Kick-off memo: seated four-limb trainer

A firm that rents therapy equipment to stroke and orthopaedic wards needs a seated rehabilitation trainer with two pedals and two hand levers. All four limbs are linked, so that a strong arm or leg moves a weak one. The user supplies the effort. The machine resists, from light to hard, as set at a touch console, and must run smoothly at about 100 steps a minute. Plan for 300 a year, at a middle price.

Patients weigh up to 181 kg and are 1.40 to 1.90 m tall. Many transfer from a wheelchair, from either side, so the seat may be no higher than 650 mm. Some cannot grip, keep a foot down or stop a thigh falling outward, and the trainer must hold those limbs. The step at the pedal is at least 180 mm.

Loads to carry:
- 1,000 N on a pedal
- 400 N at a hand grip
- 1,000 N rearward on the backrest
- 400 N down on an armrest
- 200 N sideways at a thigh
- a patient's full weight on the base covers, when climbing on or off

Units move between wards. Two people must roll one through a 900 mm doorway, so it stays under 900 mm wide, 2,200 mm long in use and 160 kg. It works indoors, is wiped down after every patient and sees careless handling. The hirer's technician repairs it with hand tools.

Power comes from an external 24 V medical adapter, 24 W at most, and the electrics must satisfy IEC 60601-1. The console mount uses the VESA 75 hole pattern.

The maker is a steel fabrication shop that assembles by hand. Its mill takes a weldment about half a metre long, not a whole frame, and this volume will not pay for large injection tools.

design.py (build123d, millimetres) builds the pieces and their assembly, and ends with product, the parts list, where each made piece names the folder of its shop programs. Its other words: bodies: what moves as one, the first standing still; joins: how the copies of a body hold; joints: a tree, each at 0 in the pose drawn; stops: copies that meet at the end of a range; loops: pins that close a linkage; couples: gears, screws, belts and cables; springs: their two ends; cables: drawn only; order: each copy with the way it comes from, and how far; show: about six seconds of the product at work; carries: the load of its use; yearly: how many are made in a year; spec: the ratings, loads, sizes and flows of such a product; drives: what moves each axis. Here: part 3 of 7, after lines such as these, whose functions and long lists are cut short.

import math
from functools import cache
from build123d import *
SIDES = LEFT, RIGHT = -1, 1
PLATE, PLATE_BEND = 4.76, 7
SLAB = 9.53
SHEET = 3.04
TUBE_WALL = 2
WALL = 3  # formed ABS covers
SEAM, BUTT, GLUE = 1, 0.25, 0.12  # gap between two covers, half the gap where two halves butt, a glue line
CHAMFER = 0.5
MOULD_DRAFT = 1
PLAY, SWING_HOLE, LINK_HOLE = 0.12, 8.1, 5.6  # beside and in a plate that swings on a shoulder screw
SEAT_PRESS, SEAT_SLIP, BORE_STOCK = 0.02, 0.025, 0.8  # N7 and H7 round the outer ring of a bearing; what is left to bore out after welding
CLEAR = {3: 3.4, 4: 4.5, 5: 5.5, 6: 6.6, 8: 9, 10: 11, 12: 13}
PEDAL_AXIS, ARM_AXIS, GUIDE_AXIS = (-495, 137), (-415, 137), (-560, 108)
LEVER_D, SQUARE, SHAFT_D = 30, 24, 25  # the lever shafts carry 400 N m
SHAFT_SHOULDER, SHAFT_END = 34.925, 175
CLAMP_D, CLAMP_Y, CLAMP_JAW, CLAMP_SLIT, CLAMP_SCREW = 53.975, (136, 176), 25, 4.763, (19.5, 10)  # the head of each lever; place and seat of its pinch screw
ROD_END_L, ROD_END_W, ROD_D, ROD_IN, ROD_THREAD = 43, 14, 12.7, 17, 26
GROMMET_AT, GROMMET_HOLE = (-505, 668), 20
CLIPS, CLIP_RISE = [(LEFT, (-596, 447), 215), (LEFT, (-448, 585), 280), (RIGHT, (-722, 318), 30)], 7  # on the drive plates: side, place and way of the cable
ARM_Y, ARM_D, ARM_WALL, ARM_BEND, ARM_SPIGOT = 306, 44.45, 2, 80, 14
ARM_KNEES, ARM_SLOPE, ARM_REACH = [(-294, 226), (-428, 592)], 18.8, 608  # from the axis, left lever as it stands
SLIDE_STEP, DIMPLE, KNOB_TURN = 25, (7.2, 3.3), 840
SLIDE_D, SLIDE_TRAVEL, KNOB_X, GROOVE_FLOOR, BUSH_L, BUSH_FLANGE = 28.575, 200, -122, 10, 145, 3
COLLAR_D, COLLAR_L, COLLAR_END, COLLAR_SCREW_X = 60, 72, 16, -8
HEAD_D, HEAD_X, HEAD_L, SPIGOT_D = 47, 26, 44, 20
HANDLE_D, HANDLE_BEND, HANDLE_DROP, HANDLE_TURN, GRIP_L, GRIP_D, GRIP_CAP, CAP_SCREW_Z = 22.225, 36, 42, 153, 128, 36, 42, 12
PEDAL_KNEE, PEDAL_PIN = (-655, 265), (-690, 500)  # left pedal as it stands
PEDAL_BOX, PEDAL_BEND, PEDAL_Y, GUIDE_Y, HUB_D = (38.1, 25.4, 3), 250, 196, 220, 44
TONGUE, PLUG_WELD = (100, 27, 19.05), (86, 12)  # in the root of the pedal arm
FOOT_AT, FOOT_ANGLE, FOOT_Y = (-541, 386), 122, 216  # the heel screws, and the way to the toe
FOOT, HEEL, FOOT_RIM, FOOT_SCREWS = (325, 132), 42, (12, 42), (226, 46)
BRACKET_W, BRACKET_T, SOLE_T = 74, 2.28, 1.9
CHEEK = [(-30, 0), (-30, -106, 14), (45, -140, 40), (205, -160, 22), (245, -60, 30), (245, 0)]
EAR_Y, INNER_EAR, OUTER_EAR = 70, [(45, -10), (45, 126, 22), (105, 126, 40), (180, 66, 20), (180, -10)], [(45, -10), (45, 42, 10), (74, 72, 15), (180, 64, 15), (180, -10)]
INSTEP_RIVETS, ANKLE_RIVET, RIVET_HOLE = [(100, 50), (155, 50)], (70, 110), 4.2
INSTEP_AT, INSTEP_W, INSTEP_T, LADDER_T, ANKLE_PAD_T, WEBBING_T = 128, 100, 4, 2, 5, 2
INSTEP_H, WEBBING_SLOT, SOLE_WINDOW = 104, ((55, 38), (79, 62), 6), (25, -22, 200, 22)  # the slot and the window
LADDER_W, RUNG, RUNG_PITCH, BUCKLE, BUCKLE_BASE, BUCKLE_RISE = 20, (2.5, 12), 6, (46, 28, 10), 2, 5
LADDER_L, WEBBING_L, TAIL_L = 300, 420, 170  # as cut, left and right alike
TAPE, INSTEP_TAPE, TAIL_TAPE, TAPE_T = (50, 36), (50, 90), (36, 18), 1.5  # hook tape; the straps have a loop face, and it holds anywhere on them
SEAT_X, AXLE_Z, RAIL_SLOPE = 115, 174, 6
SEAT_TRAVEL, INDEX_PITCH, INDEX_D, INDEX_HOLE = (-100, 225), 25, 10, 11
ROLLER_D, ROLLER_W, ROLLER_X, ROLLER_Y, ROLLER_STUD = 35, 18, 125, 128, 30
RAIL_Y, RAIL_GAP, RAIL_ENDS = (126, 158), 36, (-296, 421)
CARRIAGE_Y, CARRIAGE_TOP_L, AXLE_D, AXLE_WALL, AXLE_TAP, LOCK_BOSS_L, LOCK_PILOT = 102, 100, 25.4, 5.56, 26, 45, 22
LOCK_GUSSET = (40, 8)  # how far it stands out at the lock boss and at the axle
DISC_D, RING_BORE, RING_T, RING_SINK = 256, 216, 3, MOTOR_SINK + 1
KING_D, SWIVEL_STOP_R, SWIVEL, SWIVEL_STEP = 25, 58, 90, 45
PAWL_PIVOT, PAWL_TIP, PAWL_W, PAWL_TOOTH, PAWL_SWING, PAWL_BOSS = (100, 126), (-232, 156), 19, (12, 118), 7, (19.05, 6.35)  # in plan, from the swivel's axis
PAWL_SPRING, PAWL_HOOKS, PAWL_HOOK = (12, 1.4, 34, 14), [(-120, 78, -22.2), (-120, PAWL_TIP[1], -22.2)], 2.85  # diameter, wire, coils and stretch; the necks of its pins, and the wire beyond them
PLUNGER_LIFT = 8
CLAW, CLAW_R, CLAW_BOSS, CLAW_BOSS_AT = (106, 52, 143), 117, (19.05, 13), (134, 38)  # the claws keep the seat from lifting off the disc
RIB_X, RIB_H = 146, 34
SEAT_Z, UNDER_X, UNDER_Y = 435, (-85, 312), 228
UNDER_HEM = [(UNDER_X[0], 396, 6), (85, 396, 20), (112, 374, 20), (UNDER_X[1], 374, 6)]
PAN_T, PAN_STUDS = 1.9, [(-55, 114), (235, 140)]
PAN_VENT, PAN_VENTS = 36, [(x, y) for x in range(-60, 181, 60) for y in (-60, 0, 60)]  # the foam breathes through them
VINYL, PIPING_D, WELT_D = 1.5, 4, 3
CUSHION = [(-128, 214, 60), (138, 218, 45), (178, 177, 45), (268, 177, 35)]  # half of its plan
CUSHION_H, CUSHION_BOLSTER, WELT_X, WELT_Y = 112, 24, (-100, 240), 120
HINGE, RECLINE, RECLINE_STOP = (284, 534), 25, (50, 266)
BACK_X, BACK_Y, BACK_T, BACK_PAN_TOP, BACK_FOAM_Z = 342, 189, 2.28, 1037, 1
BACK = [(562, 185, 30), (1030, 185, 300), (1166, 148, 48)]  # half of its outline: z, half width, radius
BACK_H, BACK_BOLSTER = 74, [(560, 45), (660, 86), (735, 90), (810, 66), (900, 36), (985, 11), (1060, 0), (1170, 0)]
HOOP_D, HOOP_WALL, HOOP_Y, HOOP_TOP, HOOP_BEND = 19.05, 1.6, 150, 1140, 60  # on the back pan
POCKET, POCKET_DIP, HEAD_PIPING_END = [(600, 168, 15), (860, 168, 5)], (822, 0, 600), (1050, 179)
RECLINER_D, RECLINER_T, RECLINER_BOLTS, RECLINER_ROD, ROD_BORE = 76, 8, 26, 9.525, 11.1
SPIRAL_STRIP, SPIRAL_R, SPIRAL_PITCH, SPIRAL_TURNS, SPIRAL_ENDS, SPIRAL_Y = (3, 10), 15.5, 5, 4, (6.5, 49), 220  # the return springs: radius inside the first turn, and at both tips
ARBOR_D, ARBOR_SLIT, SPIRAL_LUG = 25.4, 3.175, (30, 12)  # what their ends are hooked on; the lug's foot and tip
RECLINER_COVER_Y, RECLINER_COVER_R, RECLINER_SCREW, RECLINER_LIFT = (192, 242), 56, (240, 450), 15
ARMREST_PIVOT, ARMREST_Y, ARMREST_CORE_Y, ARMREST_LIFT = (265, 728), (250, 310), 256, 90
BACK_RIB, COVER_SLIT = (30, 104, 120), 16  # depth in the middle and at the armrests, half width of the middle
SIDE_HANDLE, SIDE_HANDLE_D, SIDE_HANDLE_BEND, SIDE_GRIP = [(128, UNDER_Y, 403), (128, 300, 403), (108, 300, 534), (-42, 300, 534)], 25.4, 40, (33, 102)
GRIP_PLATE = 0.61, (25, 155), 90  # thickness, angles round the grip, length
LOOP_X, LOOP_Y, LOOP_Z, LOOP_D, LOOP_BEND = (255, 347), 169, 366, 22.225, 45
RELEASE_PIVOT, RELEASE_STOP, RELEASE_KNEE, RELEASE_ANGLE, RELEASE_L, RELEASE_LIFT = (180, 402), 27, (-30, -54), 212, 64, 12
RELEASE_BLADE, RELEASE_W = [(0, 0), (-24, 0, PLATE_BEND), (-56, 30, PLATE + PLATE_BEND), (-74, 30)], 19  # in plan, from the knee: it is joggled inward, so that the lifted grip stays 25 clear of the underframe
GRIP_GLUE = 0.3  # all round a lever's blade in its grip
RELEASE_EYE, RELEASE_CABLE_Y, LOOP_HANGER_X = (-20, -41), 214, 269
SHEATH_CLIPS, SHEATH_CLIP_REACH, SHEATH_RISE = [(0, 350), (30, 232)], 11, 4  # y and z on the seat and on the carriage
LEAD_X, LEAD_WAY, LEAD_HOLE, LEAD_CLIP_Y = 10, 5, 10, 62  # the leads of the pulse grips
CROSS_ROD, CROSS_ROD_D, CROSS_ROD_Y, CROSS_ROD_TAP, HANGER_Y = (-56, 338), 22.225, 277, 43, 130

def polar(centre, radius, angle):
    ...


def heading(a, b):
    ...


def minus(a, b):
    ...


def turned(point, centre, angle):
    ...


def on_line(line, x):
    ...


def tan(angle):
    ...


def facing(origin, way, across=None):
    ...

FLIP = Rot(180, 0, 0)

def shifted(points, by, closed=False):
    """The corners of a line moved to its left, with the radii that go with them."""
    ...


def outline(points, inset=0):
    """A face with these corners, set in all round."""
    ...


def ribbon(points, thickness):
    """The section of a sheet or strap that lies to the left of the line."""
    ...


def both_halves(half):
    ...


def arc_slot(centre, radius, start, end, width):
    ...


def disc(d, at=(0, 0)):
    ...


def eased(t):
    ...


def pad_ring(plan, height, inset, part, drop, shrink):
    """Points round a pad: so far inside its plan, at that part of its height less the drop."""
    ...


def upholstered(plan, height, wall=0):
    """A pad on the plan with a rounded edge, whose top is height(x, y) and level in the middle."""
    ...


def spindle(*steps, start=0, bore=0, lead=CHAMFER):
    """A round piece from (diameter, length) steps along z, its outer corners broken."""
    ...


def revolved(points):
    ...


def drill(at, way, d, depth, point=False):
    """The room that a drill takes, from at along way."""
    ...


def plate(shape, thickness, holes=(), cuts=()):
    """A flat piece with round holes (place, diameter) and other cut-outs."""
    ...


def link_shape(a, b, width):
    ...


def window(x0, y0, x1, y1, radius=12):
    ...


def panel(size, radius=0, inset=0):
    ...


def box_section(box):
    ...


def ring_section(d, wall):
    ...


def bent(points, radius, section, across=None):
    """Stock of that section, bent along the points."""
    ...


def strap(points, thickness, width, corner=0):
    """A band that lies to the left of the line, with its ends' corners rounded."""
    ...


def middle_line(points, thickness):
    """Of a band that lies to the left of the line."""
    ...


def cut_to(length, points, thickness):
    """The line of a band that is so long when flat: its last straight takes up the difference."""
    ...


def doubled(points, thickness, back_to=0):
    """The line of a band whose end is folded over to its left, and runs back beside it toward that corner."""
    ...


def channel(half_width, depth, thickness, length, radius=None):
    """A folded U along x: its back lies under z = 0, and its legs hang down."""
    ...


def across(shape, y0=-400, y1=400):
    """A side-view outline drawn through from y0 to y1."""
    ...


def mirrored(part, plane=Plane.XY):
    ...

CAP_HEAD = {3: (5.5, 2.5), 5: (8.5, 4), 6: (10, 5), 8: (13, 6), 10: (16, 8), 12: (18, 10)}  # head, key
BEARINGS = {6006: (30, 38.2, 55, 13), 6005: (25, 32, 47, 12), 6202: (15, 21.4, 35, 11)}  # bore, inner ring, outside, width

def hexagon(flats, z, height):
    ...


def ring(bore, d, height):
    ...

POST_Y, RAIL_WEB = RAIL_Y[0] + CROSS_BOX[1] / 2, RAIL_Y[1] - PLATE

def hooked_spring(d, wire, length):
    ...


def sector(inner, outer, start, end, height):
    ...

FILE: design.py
def gear_motor_output():
    with BuildPart() as part:
        add(spindle((6, 14.1), (20, 9.8), start=-11))
        with Locations((-2.5, 0, -1)):
            Box(2, 8, 12, align=(Align.MAX, Align.CENTER, Align.MAX), mode=Mode.SUBTRACT)
    return part.part


def hall_sensor(length):
    return spindle((8, length), (5, 4))


def grommet():
    return spindle((22.5, 2), (GROMMET_HOLE, PLATE), (22.5, 2), start=-2, bore=14)


def cable_clip():
    """The cable runs along x."""
    with BuildPart() as part:
        Box(19, 19, 1.5, align=(Align.CENTER, Align.CENTER, Align.MIN))
        Box(8, 12, CLIP_RISE + 6, align=(Align.CENTER, Align.CENTER, Align.MIN))
        add(drill((-5, 0, CLIP_RISE), (1, 0, 0), 8, 10), mode=Mode.SUBTRACT)
    return part.part


def supply_socket():
    return spindle((6.5, 5), (8, 8), (10, 2), start=-13) - drill((0, 0, 2), (0, 0, -1), 5.6, 9)


def power_switch():
    with BuildPart() as part:
        Box(21, 15, 2, align=(Align.CENTER, Align.CENTER, Align.MIN))
        Box(19, 12.7, 11, align=(Align.CENTER, Align.CENTER, Align.MAX))
        Box(7.8, 4.8, 17, align=(Align.CENTER, Align.CENTER, Align.MAX))
        add(across(outline([(-8.3, 2), (8.3, 2), (8.3, 5), (-8.3, 3)]), -5, 5))
    return part.part


# ---------------------------------------------------------------- Arm levers and handles

ARM_END = polar(ARM_KNEES[-1], ARM_REACH, ARM_SLOPE)


def arm_path(side):
    """From the lever's axis; the right one mirrors the left."""
    return [(0, side * CLAMP_Y[1], 0), *[(x, side * ARM_Y, z) for x, z in ((0, 0), *ARM_KNEES, ARM_END)]]


def arm_holes(side):
    """(place, way, diameter) of the holes for the knob's boss and the collar's screw."""
    (x, z), up = polar(polar(ARM_END, KNOB_X, ARM_SLOPE), ARM_D / 2, ARM_SLOPE - 90), polar((0, 0), 1, ARM_SLOPE + 90)
    collar = polar(ARM_END, COLLAR_SCREW_X, ARM_SLOPE)
    return [((x, side * ARM_Y, z), (up[0], 0, up[1]), 14), ((collar[0], side * (ARM_Y + ARM_D / 2), collar[1]), (0, -side, 0), 4)]


def arm_lever(side):
    with BuildPart() as part:
        add(bent(arm_path(side), ARM_BEND, ring_section(ARM_D, ARM_WALL)))
        for hole in arm_holes(side):
            add(drill(*hole, 6), mode=Mode.SUBTRACT)
    return part.part


def make_left_arm_lever():
    return arm_lever(LEFT)


def make_right_arm_lever():
    return mirrored(arm_lever(LEFT), Plane.XZ)


ARM_BORE = ARM_D - 2 * ARM_WALL


CLAMP_HEAD, CLAMP_MIDDLE = (CLAMP_D, CLAMP_Y[1] - CLAMP_Y[0]), CLAMP_Y[0] + CLAMP_JAW / 2
CLAMP_SINK = CAP_HEAD[8][0] + 0.5

def square_hub(body):
    """A hub on a lever shaft's square; z counts from the machine's middle. A T-shaped slit toward +x frees two jaws, which a screw from +y draws shut."""
    seat = (*CLAMP_SCREW, CLAMP_MIDDLE)
    with BuildPart() as part:
        add(body)
        with BuildSketch():
            Rectangle(SQUARE, SQUARE)
        extrude(amount=2 * SHAFT_END, mode=Mode.SUBTRACT)
        with Locations((0, 0, CLAMP_Y[0] + CLAMP_JAW)):
            Box(CLAMP_D, CLAMP_SLIT, CLAMP_JAW, align=(Align.MIN, Align.CENTER, Align.MAX), mode=Mode.SUBTRACT)
            Box(CLAMP_D, 2 * CLAMP_D, CLAMP_SLIT, align=(Align.MIN, Align.CENTER, Align.MIN), mode=Mode.SUBTRACT)
        for way, d, depth in ((1, CLAMP_SINK, CLAMP_D), (-1, CLEAR[8], CLAMP_SCREW[1]), (-1, 8, CLAMP_D)):
            add(drill(seat, (0, way, 0), d, depth), mode=Mode.SUBTRACT)
    return part.part


def arm_plug_blank():
    return spindle(CLAMP_HEAD, (ARM_BORE - 0.4, ARM_SPIGOT), start=CLAMP_Y[0], bore=SQUARE - 0.5)


def make_arm_plug():
    return square_hub(arm_plug_blank())


def make_knob_boss():
    """z = 0 lies on the tube."""
    return spindle((13.9, 1.5), (19, 11), start=-1.5, bore=10)


def make_slide_bush():
    """z runs along the slide, from the lever's end; the collar shuts its flange in, and the knob's screw keys it."""
    with BuildPart() as part:
        add(spindle((ARM_BORE - 0.45, BUSH_L), (ARM_D - 0.25, BUSH_FLANGE), start=-BUSH_L, bore=SLIDE_D + 0.225))
        add(drill((0, 0, KNOB_X), (1, 0, 0), 10.5, ARM_D), mode=Mode.SUBTRACT)
        add(across(disc(CLEAR[4], (0, COLLAR_SCREW_X))), mode=Mode.SUBTRACT)
    return part.part


def slide_collar_blank():
    r, end, seat = COLLAR_D / 2, COLLAR_END, ARM_D / 2 + GLUE
    return revolved([(seat, -COLLAR_L), (r - 3, -COLLAR_L), (r, 5 - COLLAR_L), (r, end - 4), (r - 4, end), (SLIDE_D / 2 + 0.2, end), (SLIDE_D / 2 + 0.2, BUSH_FLANGE), (seat, BUSH_FLANGE)])


def make_slide_collar():
    """Its screw comes from +x and works as a cross pin: 1 N m, with thread lock."""
    with BuildPart() as part:
        add(slide_collar_blank())
        add(drill((0, 0, COLLAR_SCREW_X), (1, 0, 0), CLEAR[4], COLLAR_D), mode=Mode.SUBTRACT)
    return part.part


SLIDE_START = KNOB_X - SLIDE_TRAVEL - 18
HEAD_MIDDLE, HEAD_PIN = HEAD_X + 21, HEAD_X + 12
SPIGOT_L = 24
GROOVE_ENDS, GROOVE_W = (KNOB_X - SLIDE_TRAVEL, KNOB_X), 10.6
DIMPLES = [(GROOVE_FLOOR, 0, KNOB_X - z) for z in range(0, SLIDE_TRAVEL + 1, SLIDE_STEP)]


def slide_bar_blank():
    return spindle((SLIDE_D, HEAD_X - SLIDE_START), (SPIGOT_D - 0.04, SPIGOT_L), start=SLIDE_START)


def make_slide_bar():
    """The knob's screw runs in the groove toward +x: it keeps the bar upright and ends its travel; drawn tight, its point stands in one of the dimples."""
    with BuildPart() as part:
        add(slide_bar_blank())
        extrude(Plane((GROOVE_FLOOR, 0, 0), x_dir=(0, 0, 1), z_dir=(1, 0, 0)) * link_shape(*[(z, 0) for z in GROOVE_ENDS], GROOVE_W), 10, dir=(1, 0, 0), mode=Mode.SUBTRACT)
        add([drill(at, (-1, 0, 0), *DIMPLE) for at in DIMPLES], mode=Mode.SUBTRACT)
        add(drill((0, -SLIDE_D, HEAD_PIN), (0, 1, 0), 6, 2 * SLIDE_D), mode=Mode.SUBTRACT)
    return part.part


HANDLE_SOCKET, HANDLE_SEAT = 18, 22.5


def handle_head_blank():
    r, end = HEAD_D / 2, HEAD_X + HEAD_L
    return revolved([(SPIGOT_D / 2, HEAD_X), (r - 1, HEAD_X), (r, HEAD_X + 1), (r, end, 9), (0, end), (0, HEAD_X + SPIGOT_L + 1), (SPIGOT_D / 2, HEAD_X + SPIGOT_L + 1)])


def make_handle_head():
    with BuildPart() as part:
        add(handle_head_blank())
        add(drill((HEAD_D / 2, 0, HEAD_MIDDLE), (-1, 0, 0), HANDLE_SEAT, HEAD_D / 2 - HANDLE_SOCKET, point=True), mode=Mode.SUBTRACT)
        add(drill((0, -HEAD_D, HEAD_PIN), (0, 1, 0), 6, 2 * HEAD_D), mode=Mode.SUBTRACT)
    return part.part


HANDLE_CORNER = (0, -HANDLE_DROP - HANDLE_BEND * tan(HANDLE_TURN / 2))
GRIP_ANGLE = HANDLE_TURN - 90
GRIP_FOOT = polar(HANDLE_CORNER, HANDLE_BEND * tan(HANDLE_TURN / 2), GRIP_ANGLE)
HANDLE_PATH = [(0, -HANDLE_SOCKET, 0), (*HANDLE_CORNER, 0), (*polar(GRIP_FOOT, GRIP_L + 25, GRIP_ANGLE), 0)]


def make_handle_tube():
    """x runs along the slide, from the middle of the head."""
    return bent(HANDLE_PATH, HANDLE_BEND, ring_section(HANDLE_D, TUBE_WALL))


def hand_grip():
    return ring(HANDLE_D, GRIP_D, GRIP_L)


def grip_cap_blank():
    r = GRIP_D / 2 + 1
    return revolved([(11.15, 0), (r - 0.5, 0), (r, 0.5), (r, GRIP_CAP, 12), (0, GRIP_CAP), (0, 25), (11.15, 25)])


def make_grip_cap():
    with BuildPart() as part:
        add(grip_cap_blank())
        add(drill((0, 0, CAP_SCREW_Z), (0, -1, 0), 5, GRIP_D), mode=Mode.SUBTRACT)
    return part.part


def wing_knob():
    """Its screw bears on z = 0, and ends in a dog point."""
    with BuildPart() as part:
        extrude(Pos(0, 0, 44) * link_shape((-24, 0), (24, 0), 20), 24, dir=(0, 0, 1))
        fillet(part.edges().filter_by(Axis.Z, reverse=True), 6)
        add(spindle((7, 3), (10, 32), (24, 34), start=-3))
    return part.part


# The glove: x points to the user, y across, z up the grip.
GLOVE_T, GLOVE_Z, CUFF_AT, TAIL_AT = 5, 44, (63, 0), (-32, 40)
GLOVE_BAND_T, GLOVE_BAND_W, GLOVE_Y = 3, 50, GRIP_D / 2 + GLOVE_T
CUFF_W, CUFF_Z, TAIL_W = 38, (-32, 78), 20


def make_glove_pad():
    """It lies on the inner side of the grip."""
    return plate(outline([(-50, -6, 16), (66, -6, 16), (26, 126, 22), (-32, 126, 22)]), GLOVE_T)


BAND_Y = GLOVE_Y + GLOVE_BAND_T
BAND_LAP_Y = BAND_Y + TAPE_T + GLOVE_BAND_T
GLOVE_BAND = [(-30, -BAND_Y), (78, -BAND_Y, 20), (78, BAND_Y, 20), (-56, BAND_Y, 20), (-56, -BAND_LAP_Y, 20), (28, -BAND_LAP_Y)]


def make_glove_band():
    """Wrapped round hand and grip; its end laps over, and closes by hook and loop."""
    return strap(GLOVE_BAND, GLOVE_BAND_T, GLOVE_BAND_W)


CUFF_Y, CUFF_LAP_Y = BAND_Y + GLOVE_BAND_T, BAND_LAP_Y + GLOVE_BAND_T
CUFF = [(-CUFF_Y, 66), (-CUFF_Y, CUFF_Z[0], 24), (CUFF_Y, CUFF_Z[0], 24), (CUFF_Y, CUFF_Z[1], 9), (-CUFF_LAP_Y, CUFF_Z[1], 9), (-CUFF_LAP_Y, 12)]


def make_wrist_cuff():
    """Sewn to the band at its first end only. It is wound round the wrist, and closes anywhere on its own loop face; drawn across the grip, with y up."""
    return strap(CUFF, GLOVE_BAND_T, CUFF_W, 4)


TAIL_SPAN = BAND_LAP_Y + BAND_Y + TAPE_T + 2 * WEBBING_T
TAILS = {LEFT: cut_to(TAIL_L, [(0, 0), (0, -50, 8), (TAIL_SPAN, -50, 8), (TAIL_SPAN, 20)], WEBBING_T), RIGHT: cut_to(TAIL_L, [(0, 0), (0, -60, 60), (-12, -120, 60), (-10, -170)], WEBBING_T)}


def make_left_glove_tail():
    return strap(TAILS[LEFT], WEBBING_T, TAIL_W)


def make_right_glove_tail():
    return strap(TAILS[RIGHT], WEBBING_T, TAIL_W)


# ---------------------------------------------------------------- Pedals

PEDAL_PATH = [(0, 0), minus(PEDAL_KNEE, PEDAL_AXIS), minus(PEDAL_PIN, PEDAL_AXIS)]
PEDAL_TUBE = [(*polar(PEDAL_PATH[0], 13, heading(*PEDAL_PATH[:2])), 0), (*PEDAL_PATH[1], 0), (*polar(PEDAL_PATH[2], -13, heading(*PEDAL_PATH[1:])), 0)]


PEDAL_ROOT = heading(*PEDAL_PATH[:2])
PLUG_WELD_AT = polar((0, 0), PLUG_WELD[0], PEDAL_ROOT)


def make_pedal_arm():
    with BuildPart() as part:
        add(bent(PEDAL_TUBE, PEDAL_BEND, box_section(PEDAL_BOX), (*polar((0, 0), 1, PEDAL_ROOT + 90), 0)))
        with Locations(PEDAL_PATH[0], PEDAL_PATH[2]):
            Hole(HUB_D / 2)
        with Locations(PLUG_WELD_AT):
            Hole(PLUG_WELD[1] / 2)
    return part.part


def make_pedal_tongue():
    """Welded to the hub; the arm slides over it and is plug-welded to its tip, so that each takes half of the moment at the root."""
    length, width, thickness = TONGUE
    return plate(outline([(HUB_D / 2 - 4, -width / 2), (length, -width / 2, 10), (length, width / 2, 10), (HUB_D / 2 - 4, width / 2)]), thickness, [((0, 0), HUB_D)])


HUB_END, HUB_CAP = 212, (36, 4)


def pedal_hub_blank():
    return spindle(CLAMP_HEAD, (HUB_D, HUB_END - CLAMP_Y[1]), start=CLAMP_Y[0], bore=[(SQUARE - 0.5, HUB_END - CLAMP_Y[0] - HUB_CAP[1]), HUB_CAP])


def make_pedal_hub():
    return square_hub(pedal_hub_blank())


def make_hub_cap():
    return spindle((HUB_CAP[0] - 0.15, HUB_CAP[1] + 1))


SHIM_T = 1.5
PIN_HUB_L = BRACKET_W - 2 * BRACKET_T - 2 * SHIM_T
LINK_NUT_L, LINK_SPACER_L = ((BRACKET_W - ROD_END_W) / 2 - BRACKET_T - side * (GUIDE_Y - FOOT_Y) for side in SIDES)


PIN_SEAT = BEARINGS[6202][2] - SEAT_PRESS, BEARINGS[6202][3]


def pedal_pin_hub_blank(stock=0):
    seat = PIN_SEAT[0] - stock, PIN_SEAT[1]
    return spindle((HUB_D, PIN_HUB_L), start=-PIN_HUB_L / 2, bore=[seat, (30, PIN_HUB_L - 2 * seat[1]), seat], lead=CHAMFER + stock / 2)


def make_pedal_pin_hub():
    """Its seats are bored after welding."""
    return pedal_pin_hub_blank()


def make_pedal_pin_sleeve():
    length = PIN_HUB_L - 2 * BEARINGS[6202][3]
    return spindle((19, length), start=-length / 2, bore=15.5)


def make_pedal_pin():
    """Its head bears on z = 0; two flats hold it while the nut is drawn."""
    with BuildPart() as part:
        add(spindle((12, 15), (9.4, 3), (14.98, BRACKET_W - 1), (24, 4), start=-BRACKET_W - 17))
        with Locations((0, 14.5, 0), (0, -14.5, 0)):
            Box(30, 10, 4, align=(Align.CENTER, Align.CENTER, Align.MIN), mode=Mode.SUBTRACT)
    return part.part


def make_link_spacer():
    return spindle((19.05, LINK_SPACER_L), bore=10.5)


def make_link_nut():
    """The guide pin draws the rod end's ball against it, and a screw from the other side holds it to the inner cheek."""
    return spindle((19.05, LINK_NUT_L), bore=10)


# The foot plate: x runs from the heel screws to the toe, z is up from the tread.
SOLE_Z = -WALL - GLUE - SOLE_T
FOOT_SCREW_PLACES = [(x, side * FOOT_SCREWS[1] / 2) for x in (0, FOOT_SCREWS[0]) for side in SIDES]


def on_foot(point):
    """A point of the side view, along and above the left tread."""
    along, below = turned(minus(point, FOOT_AT), (0, 0), -FOOT_ANGLE)
    return along, -below


GUIDE_PIN = PEDAL_PIN[0] + GUIDE_AXIS[0] - PEDAL_AXIS[0], PEDAL_PIN[1] + GUIDE_AXIS[1] - PEDAL_AXIS[1]  # a parallelogram keeps the tread's angle


def make_foot_sole():
    return plate(window(CHEEK[0][0], -BRACKET_W / 2, CHEEK[-1][0], BRACKET_W / 2, 0), BRACKET_T, [(at, CLEAR[5]) for at in FOOT_SCREW_PLACES], [window(*SOLE_WINDOW)])


def make_foot_cheek():
    """Two are welded under the sole; drawn along and above the tread."""
    shape = outline([(x, min(up, SOLE_Z - BRACKET_T), *radius) for x, up, *radius in CHEEK])
    return plate(shape, BRACKET_T, [(on_foot(PEDAL_PIN), 15), (on_foot(GUIDE_PIN), 10.2)])


def make_left_ankle_plate():
    """It lies under the tray, and its ears carry the straps; the tall ear is on the inner side."""
    with BuildPart() as part:
        add(Pos(0, 0, SOLE_Z) * FLIP * channel(EAR_Y + SOLE_T, 140, SOLE_T, (INNER_EAR[0][0], INNER_EAR[-1][0])))
        add(across(outline(INNER_EAR), -100, 0) + across(outline(OUTER_EAR), 0, 100), mode=Mode.INTERSECT)
        extrude(Plane.XY.offset(SOLE_Z) * window(CHEEK[0][0], -BRACKET_W / 2, CHEEK[-1][0], BRACKET_W / 2), SOLE_T)
        for at in INSTEP_RIVETS:
            add(across(disc(RIVET_HOLE, at)), mode=Mode.SUBTRACT)
        add(across(disc(RIVET_HOLE, ANKLE_RIVET)), mode=Mode.SUBTRACT)
        add(across(link_shape(*WEBBING_SLOT), 0, 100), mode=Mode.SUBTRACT)
        extrude(Plane.XY.offset(SOLE_Z) * window(*SOLE_WINDOW), SOLE_T, mode=Mode.SUBTRACT)
        for at in FOOT_SCREW_PLACES:
            add(drill((*at, 0), (0, 0, -1), CLEAR[5], 12), mode=Mode.SUBTRACT)
    return part.part


def make_right_ankle_plate():
    return mirrored(make_left_ankle_plate(), Plane.XZ)


TRAY_DRAFT = 6
TRAY_RIM = math.degrees(math.atan((FOOT_RIM[1] - FOOT_RIM[0]) / FOOT[0]))


@cache
def tray_body(wall=0, height=60):
    toe, half = FOOT[0] - HEEL, FOOT[1] / 2 - 2
    with BuildPart() as part:
        extrude(Plane.XY.offset(wall - WALL) * outline(both_halves([(-HEEL, half - 3, 56), (120, half, 900), (toe, half, 28)]), wall * 0.9), height, taper=-TRAY_DRAFT)
        fillet(part.edges().group_by(Axis.Z)[0], 9 - wall)
    return part.part


def make_foot_tray():
    """Its rim rises from the toe to a cup at the heel."""
    with BuildPart() as part:
        add(tray_body() - tray_body(WALL))
        split(bisect_by=Plane((-HEEL, 0, FOOT_RIM[1]), z_dir=(tan(TRAY_RIM), 0, 1)), keep=Keep.BOTTOM)
        with Locations(*FOOT_SCREW_PLACES):
            Hole(CLEAR[5] / 2, 10)
    return part.part


def riveted(band, rivets):
    with BuildPart() as part:
        add(band)
        for at, way in rivets:
            add(drill(at, way, RIVET_HOLE, 6), mode=Mode.SUBTRACT)
    return part.part


def instep_half(line, ear):
    """Drawn across the foot, with y up from the tread."""
    return riveted(strap(line, INSTEP_T, INSTEP_W), [((ear * EAR_Y, up, along - INSTEP_AT), (-ear, 0, 0)) for along, up in INSTEP_RIVETS])


INSTEP_LAP = INSTEP_H - INSTEP_T - TAPE_T


def make_instep_strap():
    """It is drawn tight over the flap."""
    return instep_half([(36, INSTEP_H), (-40, INSTEP_H, 40), (-EAR_Y, 80, 24), (-EAR_Y, 36)], LEFT)


def make_instep_flap():
    return instep_half([(EAR_Y, 36), (EAR_Y, 78, 24), (40, INSTEP_LAP, 40), (-32, INSTEP_LAP)], RIGHT)


LADDER = {side: cut_to(LADDER_L, line, LADDER_T) for side, line in ((LEFT, [(-12, 0), (120, 0, 40), (168, 62, 30), (260, 62)]), (RIGHT, [(-12, 0), (101, 0, 55), (101, 136, 55), (0, 136)]))}
WEBBING = {LEFT: cut_to(WEBBING_L, [(0, 0), (150, 0, 200), (260, -8, 200), (340, 8, 200), (420, 12)], WEBBING_T),  # it goes through the outer ear's slot and back on itself
           RIGHT: cut_to(WEBBING_L, doubled([(0, 0), (76, 0, 20), (101, 30, 16), (86, 55, 16), (8, 60)], WEBBING_T), WEBBING_T)}
WEBBING_ANGLE = {LEFT: 266, RIGHT: 290}
LADDER_ANGLE, ANKLE_PAD_AT, ANKLE_PAD = {LEFT: 104, RIGHT: 92}, {LEFT: 208, RIGHT: 26}, (80, 116)
PAD_RIVETS = -13, 13


def ladder_strap(side):
    """The buckle's pawl takes its rungs."""
    middle = middle_line(LADDER[side], LADDER_T)
    places = [s / LADDER_L for s in range(10 * RUNG_PITCH, LADDER_L - RUNG_PITCH, RUNG_PITCH)]
    with BuildPart() as part:
        add(riveted(strap(LADDER[side], LADDER_T, LADDER_W, 6), [((0, 0, 0), (0, 1, 0))]))
        with Locations(*[facing(middle @ u, (0, 0, 1), middle % u) for u in places]):
            Box(RUNG[0], 3 * LADDER_T, RUNG[1], mode=Mode.SUBTRACT)
    return part.part


def ratchet_buckle():
    """It stands on the ankle pad; the ladder runs through it along x, under its lever."""
    with BuildPart() as part:
        add(plate(panel(BUCKLE, 3), BUCKLE[2], [((x, 0), RIVET_HOLE) for x in PAD_RIVETS]))
        extrude(Plane.XY.offset(BUCKLE_BASE) * panel((BUCKLE[0], LADDER_W + 0.4)), BUCKLE[2], mode=Mode.SUBTRACT)
        for shape in (window(-6, 0, 6, BUCKLE_RISE, 0), outline([(-7, BUCKLE_RISE + LADDER_T), (7, BUCKLE_RISE + LADDER_T), (7, 16, 2), (-7, 12, 2)])):
            add(across(shape, -BUCKLE[1] / 2, BUCKLE[1] / 2))
    return part.part


def hook_tape(size=TAPE):
    return plate(panel(size, 2), TAPE_T)


def make_left_ankle_strap():
    return ladder_strap(LEFT)


def make_right_ankle_strap():
    return ladder_strap(RIGHT)


def make_ankle_pad():
    return plate(panel(ANKLE_PAD, 34), ANKLE_PAD_T, [((x, 0), RIVET_HOLE) for x in PAD_RIVETS])


def make_left_ankle_webbing():
    return strap(WEBBING[LEFT], WEBBING_T, 38)


def make_right_ankle_webbing():
    return strap(WEBBING[RIGHT], WEBBING_T, 38)


# ---------------------------------------------------------------- Seat carriage

DISC_Z = SEAT_Z - PLATE - RING_T - SLAB
STUD_Y = ROLLER_Y - 1
AXLE_Y = STUD_Y - 11  # a lock nut lies between them, and 3 to set each glide to its rail


def on_rail(x, z=0):
    return polar(polar((SEAT_X, AXLE_Z), x, RAIL_SLOPE), z, RAIL_SLOPE + 90)


def make_carriage_side():
    end = ROLLER_X + 20
    shape = outline([(*on_rail(-end, -17), 14), (*on_rail(end, -17), 14), (*on_rail(end, 20), 14), (SEAT_X + CARRIAGE_TOP_L / 2, 275, 40), (SEAT_X + CARRIAGE_TOP_L / 2, DISC_Z),
                     (SEAT_X - CARRIAGE_TOP_L / 2, DISC_Z), (SEAT_X - CARRIAGE_TOP_L / 2, 255, 40), (*on_rail(-end, 20), 14)])
    return plate(shape, PLATE, [(on_rail(x), d) for x, d in ((-ROLLER_X, AXLE_D + 0.3), (0, LOCK_PILOT + 0.2), (ROLLER_X, AXLE_D + 0.3))], [window(SEAT_X - 22, 215, SEAT_X + 22, DISC_Z - 30, 20), *[disc(44, on_rail(side * 70, 26)) for side in SIDES]])


WEB_Z, WEB_X = (215, DISC_Z), 38


def make_carriage_web():
    width, height = 2 * (CARRIAGE_Y - PLATE), WEB_Z[1] - WEB_Z[0]
    return plate(panel((width, height)), SHEET, [((SHEATH_CLIPS[1][0] + SHEATH_CLIP_REACH, SHEATH_CLIPS[1][1] - sum(WEB_Z) / 2), 5)], [panel((width - 70, height - 70), 25)])


RING_SCREWS = [polar((0, 0), (DISC_D + RING_BORE) / 4, a) for a in (30, 150, 270)]


def make_swivel_disc():
    """The pawl drops into the notches of its rim."""
    half, floor = PAWL_TOOTH[0] / 2 + 0.3, PAWL_TOOTH[1] - 1
    notches = [Rot(0, 0, a) * window(-half, floor, half, DISC_D, 1) for a in range(-SWIVEL, SWIVEL + 1, SWIVEL_STEP)]
    cuts = [arc_slot((0, 0), SWIVEL_STOP_R, 180 - SWIVEL + 0.25, 180 + SWIVEL - 0.25, 10.5), arc_slot((0, 0), 78, -28, 28, 44), arc_slot((0, 0), 87, 134, 226, 28)]
    return plate(disc(DISC_D), SLAB, [((0, 0), KING_D), *[(p, 3) for p in RING_SCREWS]], [*cuts, *notches])


PAWL_Z = -PLATE - PAWL_BOSS[1] - PLAY - PLATE / 2  # its middle, from the underframe's top


def make_swivel_pawl():
    """Its grip lies under the cushion's right front corner. Pulled outward, it frees the swivel; let go, it rides on the disc's rim to the next notch."""
    half, knee, rim = PAWL_TOOTH[0] / 2, (40, PAWL_TIP[1]), DISC_D / 2 + 3
    tooth = outline([(-half, PAWL_TOOTH[1], 1.5), (half, PAWL_TOOTH[1], 1.5), (half, rim, 3), (30, knee[1]), (-30, knee[1]), (-half, rim, 3)])
    return plate((link_shape(PAWL_PIVOT, knee, PAWL_W) + link_shape(knee, PAWL_TIP, PAWL_W) + tooth).face(), PLATE, [(PAWL_PIVOT, 10.1), (PAWL_HOOKS[1][:2], 6)])


def make_pawl_boss():
    return ring(8, *PAWL_BOSS)


PAWL_SPRING_L = math.dist(*PAWL_HOOKS) + 2 * PAWL_HOOK


def make_pawl_spring():
    return hooked_spring(*PAWL_SPRING[:2], PAWL_SPRING_L)


def make_swivel_ring():
    with BuildPart() as part:
        add(plate(disc(DISC_D), RING_T, [((0, 0), RING_BORE)]))
        with Locations(*[(*p, RING_T) for p in RING_SCREWS]):
            CounterSinkHole(CLEAR[3] / 2, RING_SINK / 2, RING_T, 90)
    return part.part


def make_swivel_washer():
    return plate(disc(44), RING_T, [((0, 0), KING_D + 0.3)])


KING_L = PLATE + RING_T + SLAB + RING_T + 0.4  # the nut is drawn tight against its shoulder


def make_king_pin():
    """Its top is flush with the underframe, and chamfered for the weld."""
    with BuildPart() as part:
        add(spindle((16, 24), (13, 3), (KING_D - 0.08, KING_L + 1), start=-KING_L - 27))
        split(bisect_by=Plane.XY, keep=Keep.BOTTOM)
        chamfer(part.edges().group_by(Axis.Z)[-1], 2.5)
    return part.part


def make_carriage_axle():
    with BuildPart() as part:
        extrude(ring_section(AXLE_D, AXLE_WALL), AXLE_Y, both=True)
        for side in SIDES:
            add(drill((0, 0, side * AXLE_Y), (0, 0, -side), 16, AXLE_TAP) + drill((0, 0, side * AXLE_Y), (0, 0, -side), 14.5, AXLE_TAP + 5, point=True), mode=Mode.SUBTRACT)
    return part.part


def lock_boss_blank(bore):
    return spindle((LOCK_PILOT, PLATE - 0.3), (AXLE_D, LOCK_BOSS_L), start=0.3 - PLATE, bore=bore, lead=0)


def make_lock_boss():
    """Its pilot stands in the carriage side; it is tapped after welding, in line with the axles."""
    return lock_boss_blank(16)


def make_lock_gusset():
    """It leads the thrust of the pedals from the lock boss into the carriage side and an axle. It is welded along its underside and at both ends."""
    near, far = AXLE_D / 2, ROLLER_X - AXLE_D / 2
    return plate(outline([(near, 0), (far, 0), (far, -LOCK_GUSSET[1]), (near, -LOCK_GUSSET[0])]), SHEET)


def make_claw_boss():
    return ring(8, *CLAW_BOSS)


def make_swivel_claw():
    """About the swivel's axis; it reaches under the disc's rim."""
    inner, half, outer = CLAW
    return plate(window(inner, -half, outer, half, 3) - disc(2 * CLAW_R), PLATE, [((CLAW_BOSS_AT[0], side * CLAW_BOSS_AT[1]), CLEAR[8]) for side in SIDES])


def track_roller():
    return spindle((ROLLER_D, ROLLER_W), start=1, bore=[(18.2, 4), (24.2, ROLLER_W - 8), (18.2, 4)])


def track_roller_stud():
    """Its glide nose runs along the rail's web; it is screwed out to the rail as welded, and locked."""
    return spindle((16, ROLLER_STUD), (18, 5.1), (24, ROLLER_W - 8.2), (18, RAIL_WEB - 0.4 - ROLLER_Y - ROLLER_W + 4.1), start=-ROLLER_STUD)


def plunger_body(nose, cap):
    """M16 x 1.5, with its shoulder at z = 0; the sheath of a Bowden cable stands in the cap."""
    with BuildPart() as part:
        add(hexagon(22, -24, 24))
        add(spindle((14, cap + 23), (16, nose + 1), start=-cap - 24))
        add(spindle((6.1, cap + 4), (14, PLUNGER_LIFT + 4), (INDEX_D + 0.1, nose + 20), start=-24 - cap), mode=Mode.SUBTRACT)
    return part.part


def plunger_pin(reach):
    """Its tip is chamfered, and finds the hole."""
    r = INDEX_D / 2
    return spindle((6, PLUNGER_LIFT + 4.5), (13.8, 4), start=-24.5) + revolved([(0, -9), (r, -9), (r, reach - 1.5), (r - 1, reach), (0, reach)])


SLIDE_LOCK_Y, PLUNGER_CAP = CARRIAGE_Y - PLATE, 22
SLIDE_LOCK = PLATE + LOCK_BOSS_L, RAIL_Y[1] - SLIDE_LOCK_Y  # length of its nose, and reach of its pin

# ---------------------------------------------------------------- Seat
# The underframe's top lies at z = 0, and x = 0 is the swivel's axis.

UNDER_PLACE = Pos(SEAT_X, 0, SEAT_Z)


def under(point):
    return (*minus(point, (SEAT_X, SEAT_Z)), *point[2:])


RELEASE_PIN = polar(RELEASE_PIVOT, RELEASE_STOP, 165)


def make_underframe():
    with BuildPart() as part:
        add(channel(UNDER_Y, 70, PLATE, [x - SEAT_X for x in UNDER_X], PLATE_BEND))
        add(across(outline([under(p) for p in ((UNDER_X[0], SEAT_Z + 5), *UNDER_HEM, (UNDER_X[1], SEAT_Z + 5))])), mode=Mode.INTERSECT)
        with BuildSketch():
            Circle(KING_D / 2)
            with Locations((-SWIVEL_STOP_R, 0)):
                Circle(5)
            add([disc(CLEAR[8], PAWL_PIVOT), disc(6, PAWL_HOOKS[0][:2])])
            with Locations(*[(x - SEAT_X, side * y) for x, y in PAN_STUDS for side in SIDES]):
                Circle(CLEAR[6] / 2)
            for side in SIDES:
                add([window(-135, side * 138, 88, side * 205), arc_slot((0, 0), 78, side * 55, side * 125, 42)])
            add(window(-188, -98, -160, 98))
            add(window(160, -130, 186, 130))
        extrude(amount=-PLATE, mode=Mode.SUBTRACT)
        for at, d in ((RELEASE_PIVOT, SWING_HOLE), (RELEASE_PIN, 5)):
            add(across(disc(d, under(at)), -300, -200), mode=Mode.SUBTRACT)
        add(across(disc(LEAD_HOLE, under(SIDE_HANDLE[0][::2]))), mode=Mode.SUBTRACT)
    return part.part


def rib_shape():
    """Across the underframe, between its flanges, with y up."""
    half = UNDER_Y - PLATE
    return outline([(-half + 6, 0), (-half, -6), (-half, -RIB_H), (half, -RIB_H), (half, -6), (half - 6, 0)])


def make_front_rib():
    """Its slot guides the pawl and ends its travel."""
    inner, outer = (PAWL_TIP[1] + side * (PAWL_W / 2 + 0.1) for side in SIDES)
    pulled = on_line([turned((x, outer), PAWL_PIVOT, -PAWL_SWING) for x in (0, PAWL_TIP[0])], -RIB_X - PLATE)[1]
    return plate(rib_shape(), PLATE, cuts=[window(inner, PAWL_Z + PLATE - 3, pulled, PAWL_Z + PLATE + 3, 0)])


def make_rear_rib():
    """Its ear holds the adjuster of the release cable, and its tongue the sheath."""
    y, z = -RELEASE_CABLE_Y, RELEASE_PIVOT[1] + RELEASE_EYE[1] - SEAT_Z + PLATE
    ear = outline([(PLATE - UNDER_Y, 1 - RIB_H), (PLATE - UNDER_Y, z - 9, 6), (y + 10, z - 9, 6), (y + 24, 1 - RIB_H)])
    screw = SHEATH_CLIP_REACH, SHEATH_CLIPS[0][1] - SEAT_Z + PLATE
    tongue = outline([(-7, 1 - RIB_H), (-7, screw[1] - 9, 6), (screw[0] + 8, screw[1] - 9, 6), (screw[0] + 8, 1 - RIB_H)])
    return plate((rib_shape() + ear + tongue).face(), PLATE, [((y, z), 8), (screw, 5)])


def cable_adjuster():
    return (spindle((8, 25), start=-12, bore=5.2) + hexagon(10, 13, 8)) - drill((0, 0, 0), (0, 0, 1), 5.2, 30)


def sheath_clip():
    """DIN 3016; the sheath runs along x."""
    with BuildPart() as part:
        add(plate(window(-6, 0, 6, SHEATH_CLIP_REACH + 6, 1), 1.6, [((0, SHEATH_CLIP_REACH), 5.3)]))
        add(drill((-6, 0, SHEATH_RISE), (1, 0, 0), 7.8, 12))
        add(drill((-6, 0, SHEATH_RISE), (1, 0, 0), 5.2, 12), mode=Mode.SUBTRACT)
    return part.part


def lead_grommet():
    return spindle((12, 1.5), (LEAD_HOLE, PLATE), (12, 1.5), start=-1.5, bore=6)


def module(size):
    return plate(panel(size, 3), size[2])


def hanger(drop, bore, width):
    """It hangs from the underframe by its edge; a set screw from below holds the rod."""
    with BuildPart() as part:
        add(plate(outline([(-width / 2, drop), (-width / 2, -width / 2, width / 2 - 3), (width / 2, -width / 2, width / 2 - 3), (width / 2, drop)]), SLAB, [((0, 0), bore)]))
        add(drill((0, 0, SLAB / 2), (0, -1, 0), 6, width), mode=Mode.SUBTRACT)
    return part.part


def make_rod_hanger():
    return hanger(SEAT_Z - PLATE - CROSS_ROD[1], CROSS_ROD_D + 0.25, 38)


def make_loop_hanger():
    return hanger(SEAT_Z - PLATE - LOOP_Z, LOOP_D + 0.275, 42)


LOOP_PATH = [(LOOP_X[0], -LOOP_Y, 0), (LOOP_X[1], -LOOP_Y, 0), (LOOP_X[1], LOOP_Y, 0), (LOOP_X[0], LOOP_Y, 0)]


def make_rear_loop():
    return bent(LOOP_PATH, LOOP_BEND, ring_section(LOOP_D, TUBE_WALL))


def side_handle_path(side):
    return [(x, side * y, z) for x, y, z in SIDE_HANDLE]


def lead_hole(side):
    """Under the grip plate: place and way."""
    _, y, z = side_handle_path(side)[-1]
    return (LEAD_X, y, z + SIDE_HANDLE_D / 2), (0, 0, -1)


def make_left_side_handle():
    with BuildPart() as part:
        add(bent(side_handle_path(LEFT), SIDE_HANDLE_BEND, ring_section(SIDE_HANDLE_D, TUBE_WALL)))
        add(drill(*lead_hole(LEFT), LEAD_WAY, 6), mode=Mode.SUBTRACT)
    return part.part


def make_right_side_handle():
    return mirrored(make_left_side_handle(), Plane.XZ)


def side_grip():
    return ring(SIDE_HANDLE_D, *SIDE_GRIP) - drill((0, 0, LEAD_X - SIDE_HANDLE[-1][0]), (0, 1, 0), LEAD_WAY, SIDE_GRIP[0])


def make_grip_plate():
    thickness, angles, length = GRIP_PLATE
    return sector(SIDE_GRIP[0] / 2, SIDE_GRIP[0] / 2 + thickness, *angles, length)


def tube_plug(d, head, height):
    return spindle((d - 2 * TUBE_WALL + 0.04, 10), (head, height), start=-10)


RELEASE_ELBOW, RELEASE_JOGGLE = (RELEASE_KNEE[0] + RELEASE_BLADE[-1][0], RELEASE_KNEE[1]), RELEASE_BLADE[-1][1]
RELEASE_TIP = polar(RELEASE_ELBOW, RELEASE_L, RELEASE_ANGLE)


def make_release_lever():
    """Lifted, it pulls the slide's plunger through a Bowden cable; the screw in its slot ends its travel."""
    pin, low = heading(RELEASE_PIVOT, RELEASE_PIN), RELEASE_KNEE[1] - RELEASE_W / 2
    head = outline([(13, 13, 10), (-38, 15, 8), (-38, low), (-16, low, 8), (13, -8, 10)])
    with BuildPart() as part:
        add(plate(head, PLATE, [((0, 0), 6), (RELEASE_EYE, 5)], [arc_slot((0, 0), RELEASE_STOP, pin + 0.5, pin + RELEASE_LIFT - 0.5, 5.5)]))
        add(Pos(RELEASE_KNEE) * Rot(-90, 0, 0) * strap(RELEASE_BLADE, PLATE, RELEASE_W))
        add(Pos(0, 0, -RELEASE_JOGGLE) * plate(link_shape(RELEASE_ELBOW, RELEASE_TIP, RELEASE_W), PLATE))
    return part.part


def make_release_grip():
    with BuildPart() as part:
        extrude(Plane.YZ.offset(-58) * panel((28, 15), 6), 64, dir=(1, 0, 0))
        extrude(Plane.YZ.offset(6) * panel((28, 15), 6), 9, dir=(1, 0, 0))
        extrude(Plane.YZ.offset(-58) * panel((RELEASE_W + 2 * GRIP_GLUE, PLATE + 2 * GRIP_GLUE)), 67.5, dir=(1, 0, 0), mode=Mode.SUBTRACT)
    return part.part


def make_seat_pan():
    over_screw = (SEAT_X + PAWL_PIVOT[0], PAWL_PIVOT[1]), CLEAR[10]
    return plate(outline(both_halves(CUSHION), VINYL + 0.5), PAN_T, [over_screw, *[((x, side * y), 6) for x, y in PAN_STUDS for side in SIDES], *[(at, PAN_VENT) for at in PAN_VENTS]])

def cushion_top(x, y):
    return CUSHION_H + CUSHION_BOLSTER * eased((abs(y) - 95) / 95) * (1 - eased((x - 110) / 90)) * (0.55 + 0.45 * eased((x + 128) / 150))


@cache
def cushion_body(wall=0):
    return upholstered(both_halves(CUSHION), cushion_top, wall)


def above(body, z):
    return body & Pos(-1500, -1500, z) * Solid.make_box(3000, 3000, 500)


def make_cushion_foam():
    return above(cushion_body(VINYL), PAN_T)


def make_cushion_cover():
    with BuildPart() as part:
        add(above(cushion_body(), 0.5))
        add(cushion_body(VINYL), mode=Mode.SUBTRACT)
    return part.part


def cord(path, d, stations=96):
    places = [0.999 * k / stations for k in range(stations + 1)]
    return Solid.make_loft([Wire.make_circle(d / 2, Plane(path @ u, x_dir=(path % u).cross(Vector(0, 0, 1)), z_dir=path % u)) for u in places])


def piping(half, height):
    """It lies in the seam round a pad's top."""
    return cord(Edge.make_spline(pad_ring(both_halves(half), height, 3.4, 1, 9, 1), periodic=True), PIPING_D)


def cushion_welt():
    """It lies in the seam between the cushion's middle and a bolster."""
    return cord(Edge.make_spline([Vector(x, 0, cushion_top(x, WELT_Y) + WELT_D / 4) for x in range(WELT_X[0], WELT_X[1] + 1, 20)]), WELT_D, 17)


# The backrest: x is the height above the floor, and z points forward from the pan.
BACK_PLACE = facing((BACK_X, 0, 0), (-1, 0, 0), (0, 0, 1))


def back_front(x, y):
    (x0, a), (x1, b) = next(pair for pair in zip(BACK_BOLSTER, BACK_BOLSTER[1:]) if pair[1][0] >= x)
    return BACK_H + (a + (b - a) * (x - x0) / (x1 - x0)) * eased((abs(y) - 72) / 92)


@cache
def back_body(wall=0):
    return upholstered(both_halves(BACK), back_front, wall)


def back_rib_shape(longer=0):
    """x points forward from the pan."""
    (middle, end, half), y = BACK_RIB, BACK_Y - BACK_T + longer
    return outline(both_halves([(-longer, y - 3), (3 - longer, y), (end, y), (end, BACK_Y - 12, 5), (middle, half, 40)]))


def make_back_rib():
    """Welded across the pan between the armrests' posts, it takes a push from the side."""
    return plate(back_rib_shape(), SHEET)


HOOP_LINE = both_halves([(ARMREST_PIVOT[1] + SHEET / 2, HOOP_Y), (HOOP_TOP, HOOP_Y, HOOP_BEND)])
HOOP_PATH = [(x, y, BACK_FOAM_Z + HOOP_D / 2) for x, y, *_ in HOOP_LINE]


def make_back_hoop():
    """It stands on the rib and is stitch-welded along the pan, whose head end it carries."""
    return bent(HOOP_PATH, HOOP_BEND, ring_section(HOOP_D, HOOP_WALL))


def back_frame_room():
    """What the rib and the hoop take of the foam."""
    size = HOOP_D + 1
    with BuildPart() as part:
        add(facing((ARMREST_PIVOT[1] - SHEET / 2, 0, BACK_FOAM_Z), (1, 0, 0), (0, 0, 1)) * plate(back_rib_shape(4), SHEET))
        extrude(ribbon(shifted(HOOP_LINE, -size / 2), size), BACK_FOAM_Z + size, dir=(0, 0, 1))
    return part.part


COVER_SLITS = [((ARMREST_PIVOT[1], side * (BACK[0][1] - VINYL), 0), (0, 0, 1), COVER_SLIT, BACK_RIB[1] + 2) for side in SIDES]


def make_back_foam():
    with BuildPart() as part:
        add(above(back_body(VINYL), BACK_FOAM_Z))
        add(back_frame_room(), mode=Mode.SUBTRACT)
    return part.part


def make_back_cover():
    with BuildPart() as part:
        add(above(back_body(), BACK_FOAM_Z))
        add(back_body(VINYL), mode=Mode.SUBTRACT)
        add([drill(*slit, point=True) for slit in COVER_SLITS], mode=Mode.SUBTRACT)
    return part.part


def on_back(point):
    """A point of the side view, as height and distance forward."""
    return point[1], BACK_X - point[0]


RECLINER_HOLES = [polar((0, 0), RECLINER_BOLTS, a) for a in (30, 150, 270)]
PAN_FOOT = HINGE[1] - 64
PAN_FLANGE = [(PAN_FOOT + 40, -5), (PAN_FOOT + 40, 12), (PAN_FOOT, 26, 16), (PAN_FOOT, 100, 36), (590, 100, 60), (690, 112, 60), (765, 112, 34), (800, 30, 60), (BACK_PAN_TOP, 26, 8), (BACK_PAN_TOP, -5)]


def make_back_pan():
    """Its flanges carry the recliners and the armrests."""
    with BuildPart() as part:
        add(Pos(0, 0, BACK_FOAM_Z - BACK_T) * FLIP * channel(BACK_Y, 130, BACK_T, (PAN_FOOT, BACK_PAN_TOP)))
        add(across(outline(PAN_FLANGE)), mode=Mode.INTERSECT)
        extrude(Plane.XY.offset(BACK_FOAM_Z - BACK_T) * outline(both_halves([(BACK_PAN_TOP, BACK_Y - 14), (BACK[2][0] - 4, BACK[2][1] - 4, BACK[2][2])])), BACK_T, dir=(0, 0, 1))
        with BuildSketch(Plane.XY.offset(BACK_FOAM_Z)):
            for x0, x1 in ((565, 705), (755, 995)):
                for side in SIDES:
                    add(window(x0, side * 20, x1, side * (HOOP_Y - 15), 25))
            add(window(1030, -110, 1125, 110, 25))
        extrude(amount=-BACK_T, mode=Mode.SUBTRACT)
        add(across(disc(14, on_back(HINGE))), mode=Mode.SUBTRACT)
        for x, z in RECLINER_HOLES:
            add(across(disc(CLEAR[8], on_back((HINGE[0] + x, HINGE[1] + z)))), mode=Mode.SUBTRACT)
        add(across(arc_slot(on_back(HINGE), RECLINE_STOP[0], RECLINE_STOP[1] - 89.7, RECLINE_STOP[1] - 90.3 + RECLINE, 12.5)), mode=Mode.SUBTRACT)
        add(across(disc(20.3, on_back(ARMREST_PIVOT))), mode=Mode.SUBTRACT)
    return part.part


def make_back_panel():
    half = [(PAN_FOOT + 42, 183, 10), *[(z, y - 2, r) for z, y, r in BACK[1:]]]
    return plate(outline(both_halves(half)), VINYL)


def head_piping():
    """It lies in the seam between cover and panel, from one flange of the pan to the other."""
    top, half, corner = BACK[2]
    line = both_halves([HEAD_PIPING_END, (top, half)])
    return bent([(*p[:2], BACK_FOAM_Z - VINYL) for p in line], corner, disc(PIPING_D))


def make_back_pocket():
    """Its open edge dips in the middle."""
    return plate(outline([*POCKET, POCKET_DIP, *[(z, -y, r) for z, y, r in POCKET[::-1]]]), 2 * VINYL)


def recliner_lock():
    """The half of a bought toothed lock that lies on the back pan; z points outward."""
    with BuildPart() as part:
        add(spindle((RECLINER_D, RECLINER_T - 0.05), (24, 3.05), (30, 2), bore=ROD_BORE))
        with Locations(*RECLINER_HOLES):
            Hole(4)
    return part.part


def recliner_base():
    with BuildPart() as part:
        add(spindle((RECLINER_D, RECLINER_T - 0.05), start=RECLINER_T + 0.05, bore=[(24.1, 2.9), (30.2, 2.15), (ROD_BORE, RECLINER_T - 5.1)]))
        with Locations(*RECLINER_HOLES):
            Hole(4)
    return part.part


RECLINER_OUT = BACK_Y + 2 * RECLINER_T


def make_recliner_bracket():
    """About the hinge; it stands on the underframe."""
    foot = SEAT_Z - HINGE[1]
    shape = outline([(-54, foot), (UNDER_X[1] - HINGE[0], foot), (44, -30, 60), (44, RECLINER_D / 2, 42), (-44, RECLINER_D / 2, 42), (-44, -45, 30), (-54, -65, 20)])
    return plate(shape, PLATE, [((0, 0), ROD_BORE + 0.2), *[(p, CLEAR[8]) for p in RECLINER_HOLES], (minus(RECLINER_SCREW, HINGE), 5), (polar((0, 0), *RECLINE_STOP), 12.5)])


RECLINER_LEVER_Y, RECLINER_LEVER, RECLINER_NOTCH = 226, [(-62, -66), (-140, -70)], (-75, -76.7, -48, -33.6)
RECLINER_ROD_Y = -RECLINER_LEVER_Y - PLATE, RECLINER_LEVER_Y + 11
ARBOR_L = RECLINER_LEVER_Y - 0.2 - RECLINER_OUT - PLATE
SPIRAL_LUG_R = SPIRAL_R + SPIRAL_TURNS * SPIRAL_PITCH + 2 * SPIRAL_STRIP[0]


def spring_arbor_blank():
    return spindle((ARBOR_D, ARBOR_L), bore=ROD_BORE + 0.4)


def make_spring_arbor():
    """Welded on a recliner bracket, round the rod; its slit toward +x takes the inner end of a return spring."""
    with BuildPart() as part:
        add(spring_arbor_blank())
        Box(ARBOR_D, ARBOR_SLIT, ARBOR_L, align=(Align.MIN, Align.CENTER, Align.MIN), mode=Mode.SUBTRACT)
    return part.part


def make_spring_lug():
    """It reaches from the back pan over the lock and the bracket, and the outer end of a return spring hooks behind it."""
    (foot, tip), length = SPIRAL_LUG, RECLINER_LEVER_Y - BACK_Y
    return plate(outline(both_halves([(0, foot / 2), (length - SPIRAL_STRIP[1] - 4, tip / 2, 6), (length, tip / 2, 1)])), PLATE)


def return_spring():
    """A flat spiral about the hinge, clockwise from the arbor outward: leaning back winds it up."""
    thickness, width = SPIRAL_STRIP
    radii = [SPIRAL_R + k * SPIRAL_PITCH / 4 for k in range(4 * SPIRAL_TURNS + 1)]
    coils = [(*turned((after, r), (0, 0), -90 * k), r) for k, (r, after) in enumerate(zip(radii, radii[1:]))]
    tab, hook = thickness / 2, SPIRAL_LUG[1] / 2 + thickness
    coils[0] = *coils[0][:2], SPIRAL_R - tab - thickness
    return strap([(tab, SPIRAL_ENDS[0]), (tab, SPIRAL_R, thickness), *coils, (hook, radii[-1], 2 * thickness), (hook, SPIRAL_ENDS[1])], thickness, width)


def make_recliner_rod():
    """Its hexagon turns the cams of both locks."""
    return hexagon(RECLINER_ROD, RECLINER_ROD_Y[0], RECLINER_ROD_Y[1] - RECLINER_ROD_Y[0])


def make_recliner_lever():
    knee = (-30, -52)
    shape = link_shape((0, 0), knee, 20) + link_shape(knee, RECLINER_LEVER[0], 20) + link_shape(RECLINER_LEVER[0], on_line(RECLINER_LEVER, -77), 20) + link_shape(*RECLINER_LEVER, 19)
    return plate(shape.face(), PLATE, cuts=[hexagon(RECLINER_ROD + 0.2, 0, 1).faces().sort_by(Axis.Z)[0]])


def rod_collar():
    return spindle((20, 10), bore=11.03) - drill((0, 0, 5), (0, 1, 0), 5, 11)


def recliner_cover_shape(open_below=0):
    r, foot = RECLINER_COVER_R, SEAT_Z + 1 - HINGE[1] - open_below
    return [(-r - 8, foot, 6), (r - 6, foot, 6), (r, r, r - 3), (-r + 4, r, r - 3)]


RECLINER_COVER_H = RECLINER_COVER_Y[1] - RECLINER_COVER_Y[0]


def recliner_cover_room():
    """It is open below, and has a notch that ends the lever's way."""
    screw, seat = minus(RECLINER_SCREW, HINGE), RECLINER_OUT + PLATE - RECLINER_COVER_Y[0]
    with BuildPart() as part:
        extrude(outline(recliner_cover_shape(12), WALL), RECLINER_COVER_H - WALL, taper=MOULD_DRAFT)
        add(Pos(*screw, seat) * Solid.make_cone(5.25, 6, RECLINER_COVER_H - WALL - seat), mode=Mode.SUBTRACT)
        extrude(window(*RECLINER_NOTCH, 1), RECLINER_LEVER_Y + PLATE + 1 - RECLINER_COVER_Y[0], taper=MOULD_DRAFT)
    return part.part


def make_left_recliner_cover():
    """About the hinge, with z outward from its rim."""
    with BuildPart() as part:
        extrude(outline(recliner_cover_shape()), RECLINER_COVER_H, taper=MOULD_DRAFT)
        fillet(part.edges().group_by(Axis.Z)[-1], 3.5)
        add(recliner_cover_room(), mode=Mode.SUBTRACT)
        add(Pos(minus(RECLINER_SCREW, HINGE)) * Solid.make_cone(CLEAR[5] / 2 - 0.1, CLEAR[5] / 2 + 0.4, RECLINER_COVER_H), mode=Mode.SUBTRACT)
        with BuildSketch(Plane.XY.offset(RECLINER_COVER_H)):
            Circle(13)
            Circle(11, mode=Mode.SUBTRACT)
            add(link_shape((-50, -56), (44, -56), 2))
        extrude(amount=-1, mode=Mode.SUBTRACT)
    return part.part


def make_right_recliner_cover():
    return mirrored(make_left_recliner_cover())


# The armrests are drawn about their pivot, in the side view.
ARMREST_POST_L, POST_HEAD = ARMREST_CORE_Y - BACK_Y - PLATE - 0.1, 16
ARMREST_CORE = [(-250, 36, 8), (-150, 42, 400), (42, 24, 12), (40, -40, 36), (-58, -40, 20), (-105, 10, 60), (-250, 18, 8)]
LUG_X, LUG = -36, 19.05
ADJUSTER_TIP = -6
DOUBLER = [(-30, -48, 10), (68, -48, 4), (68, 46, 4), (-10, 32, 30), (-30, 14, 10)]
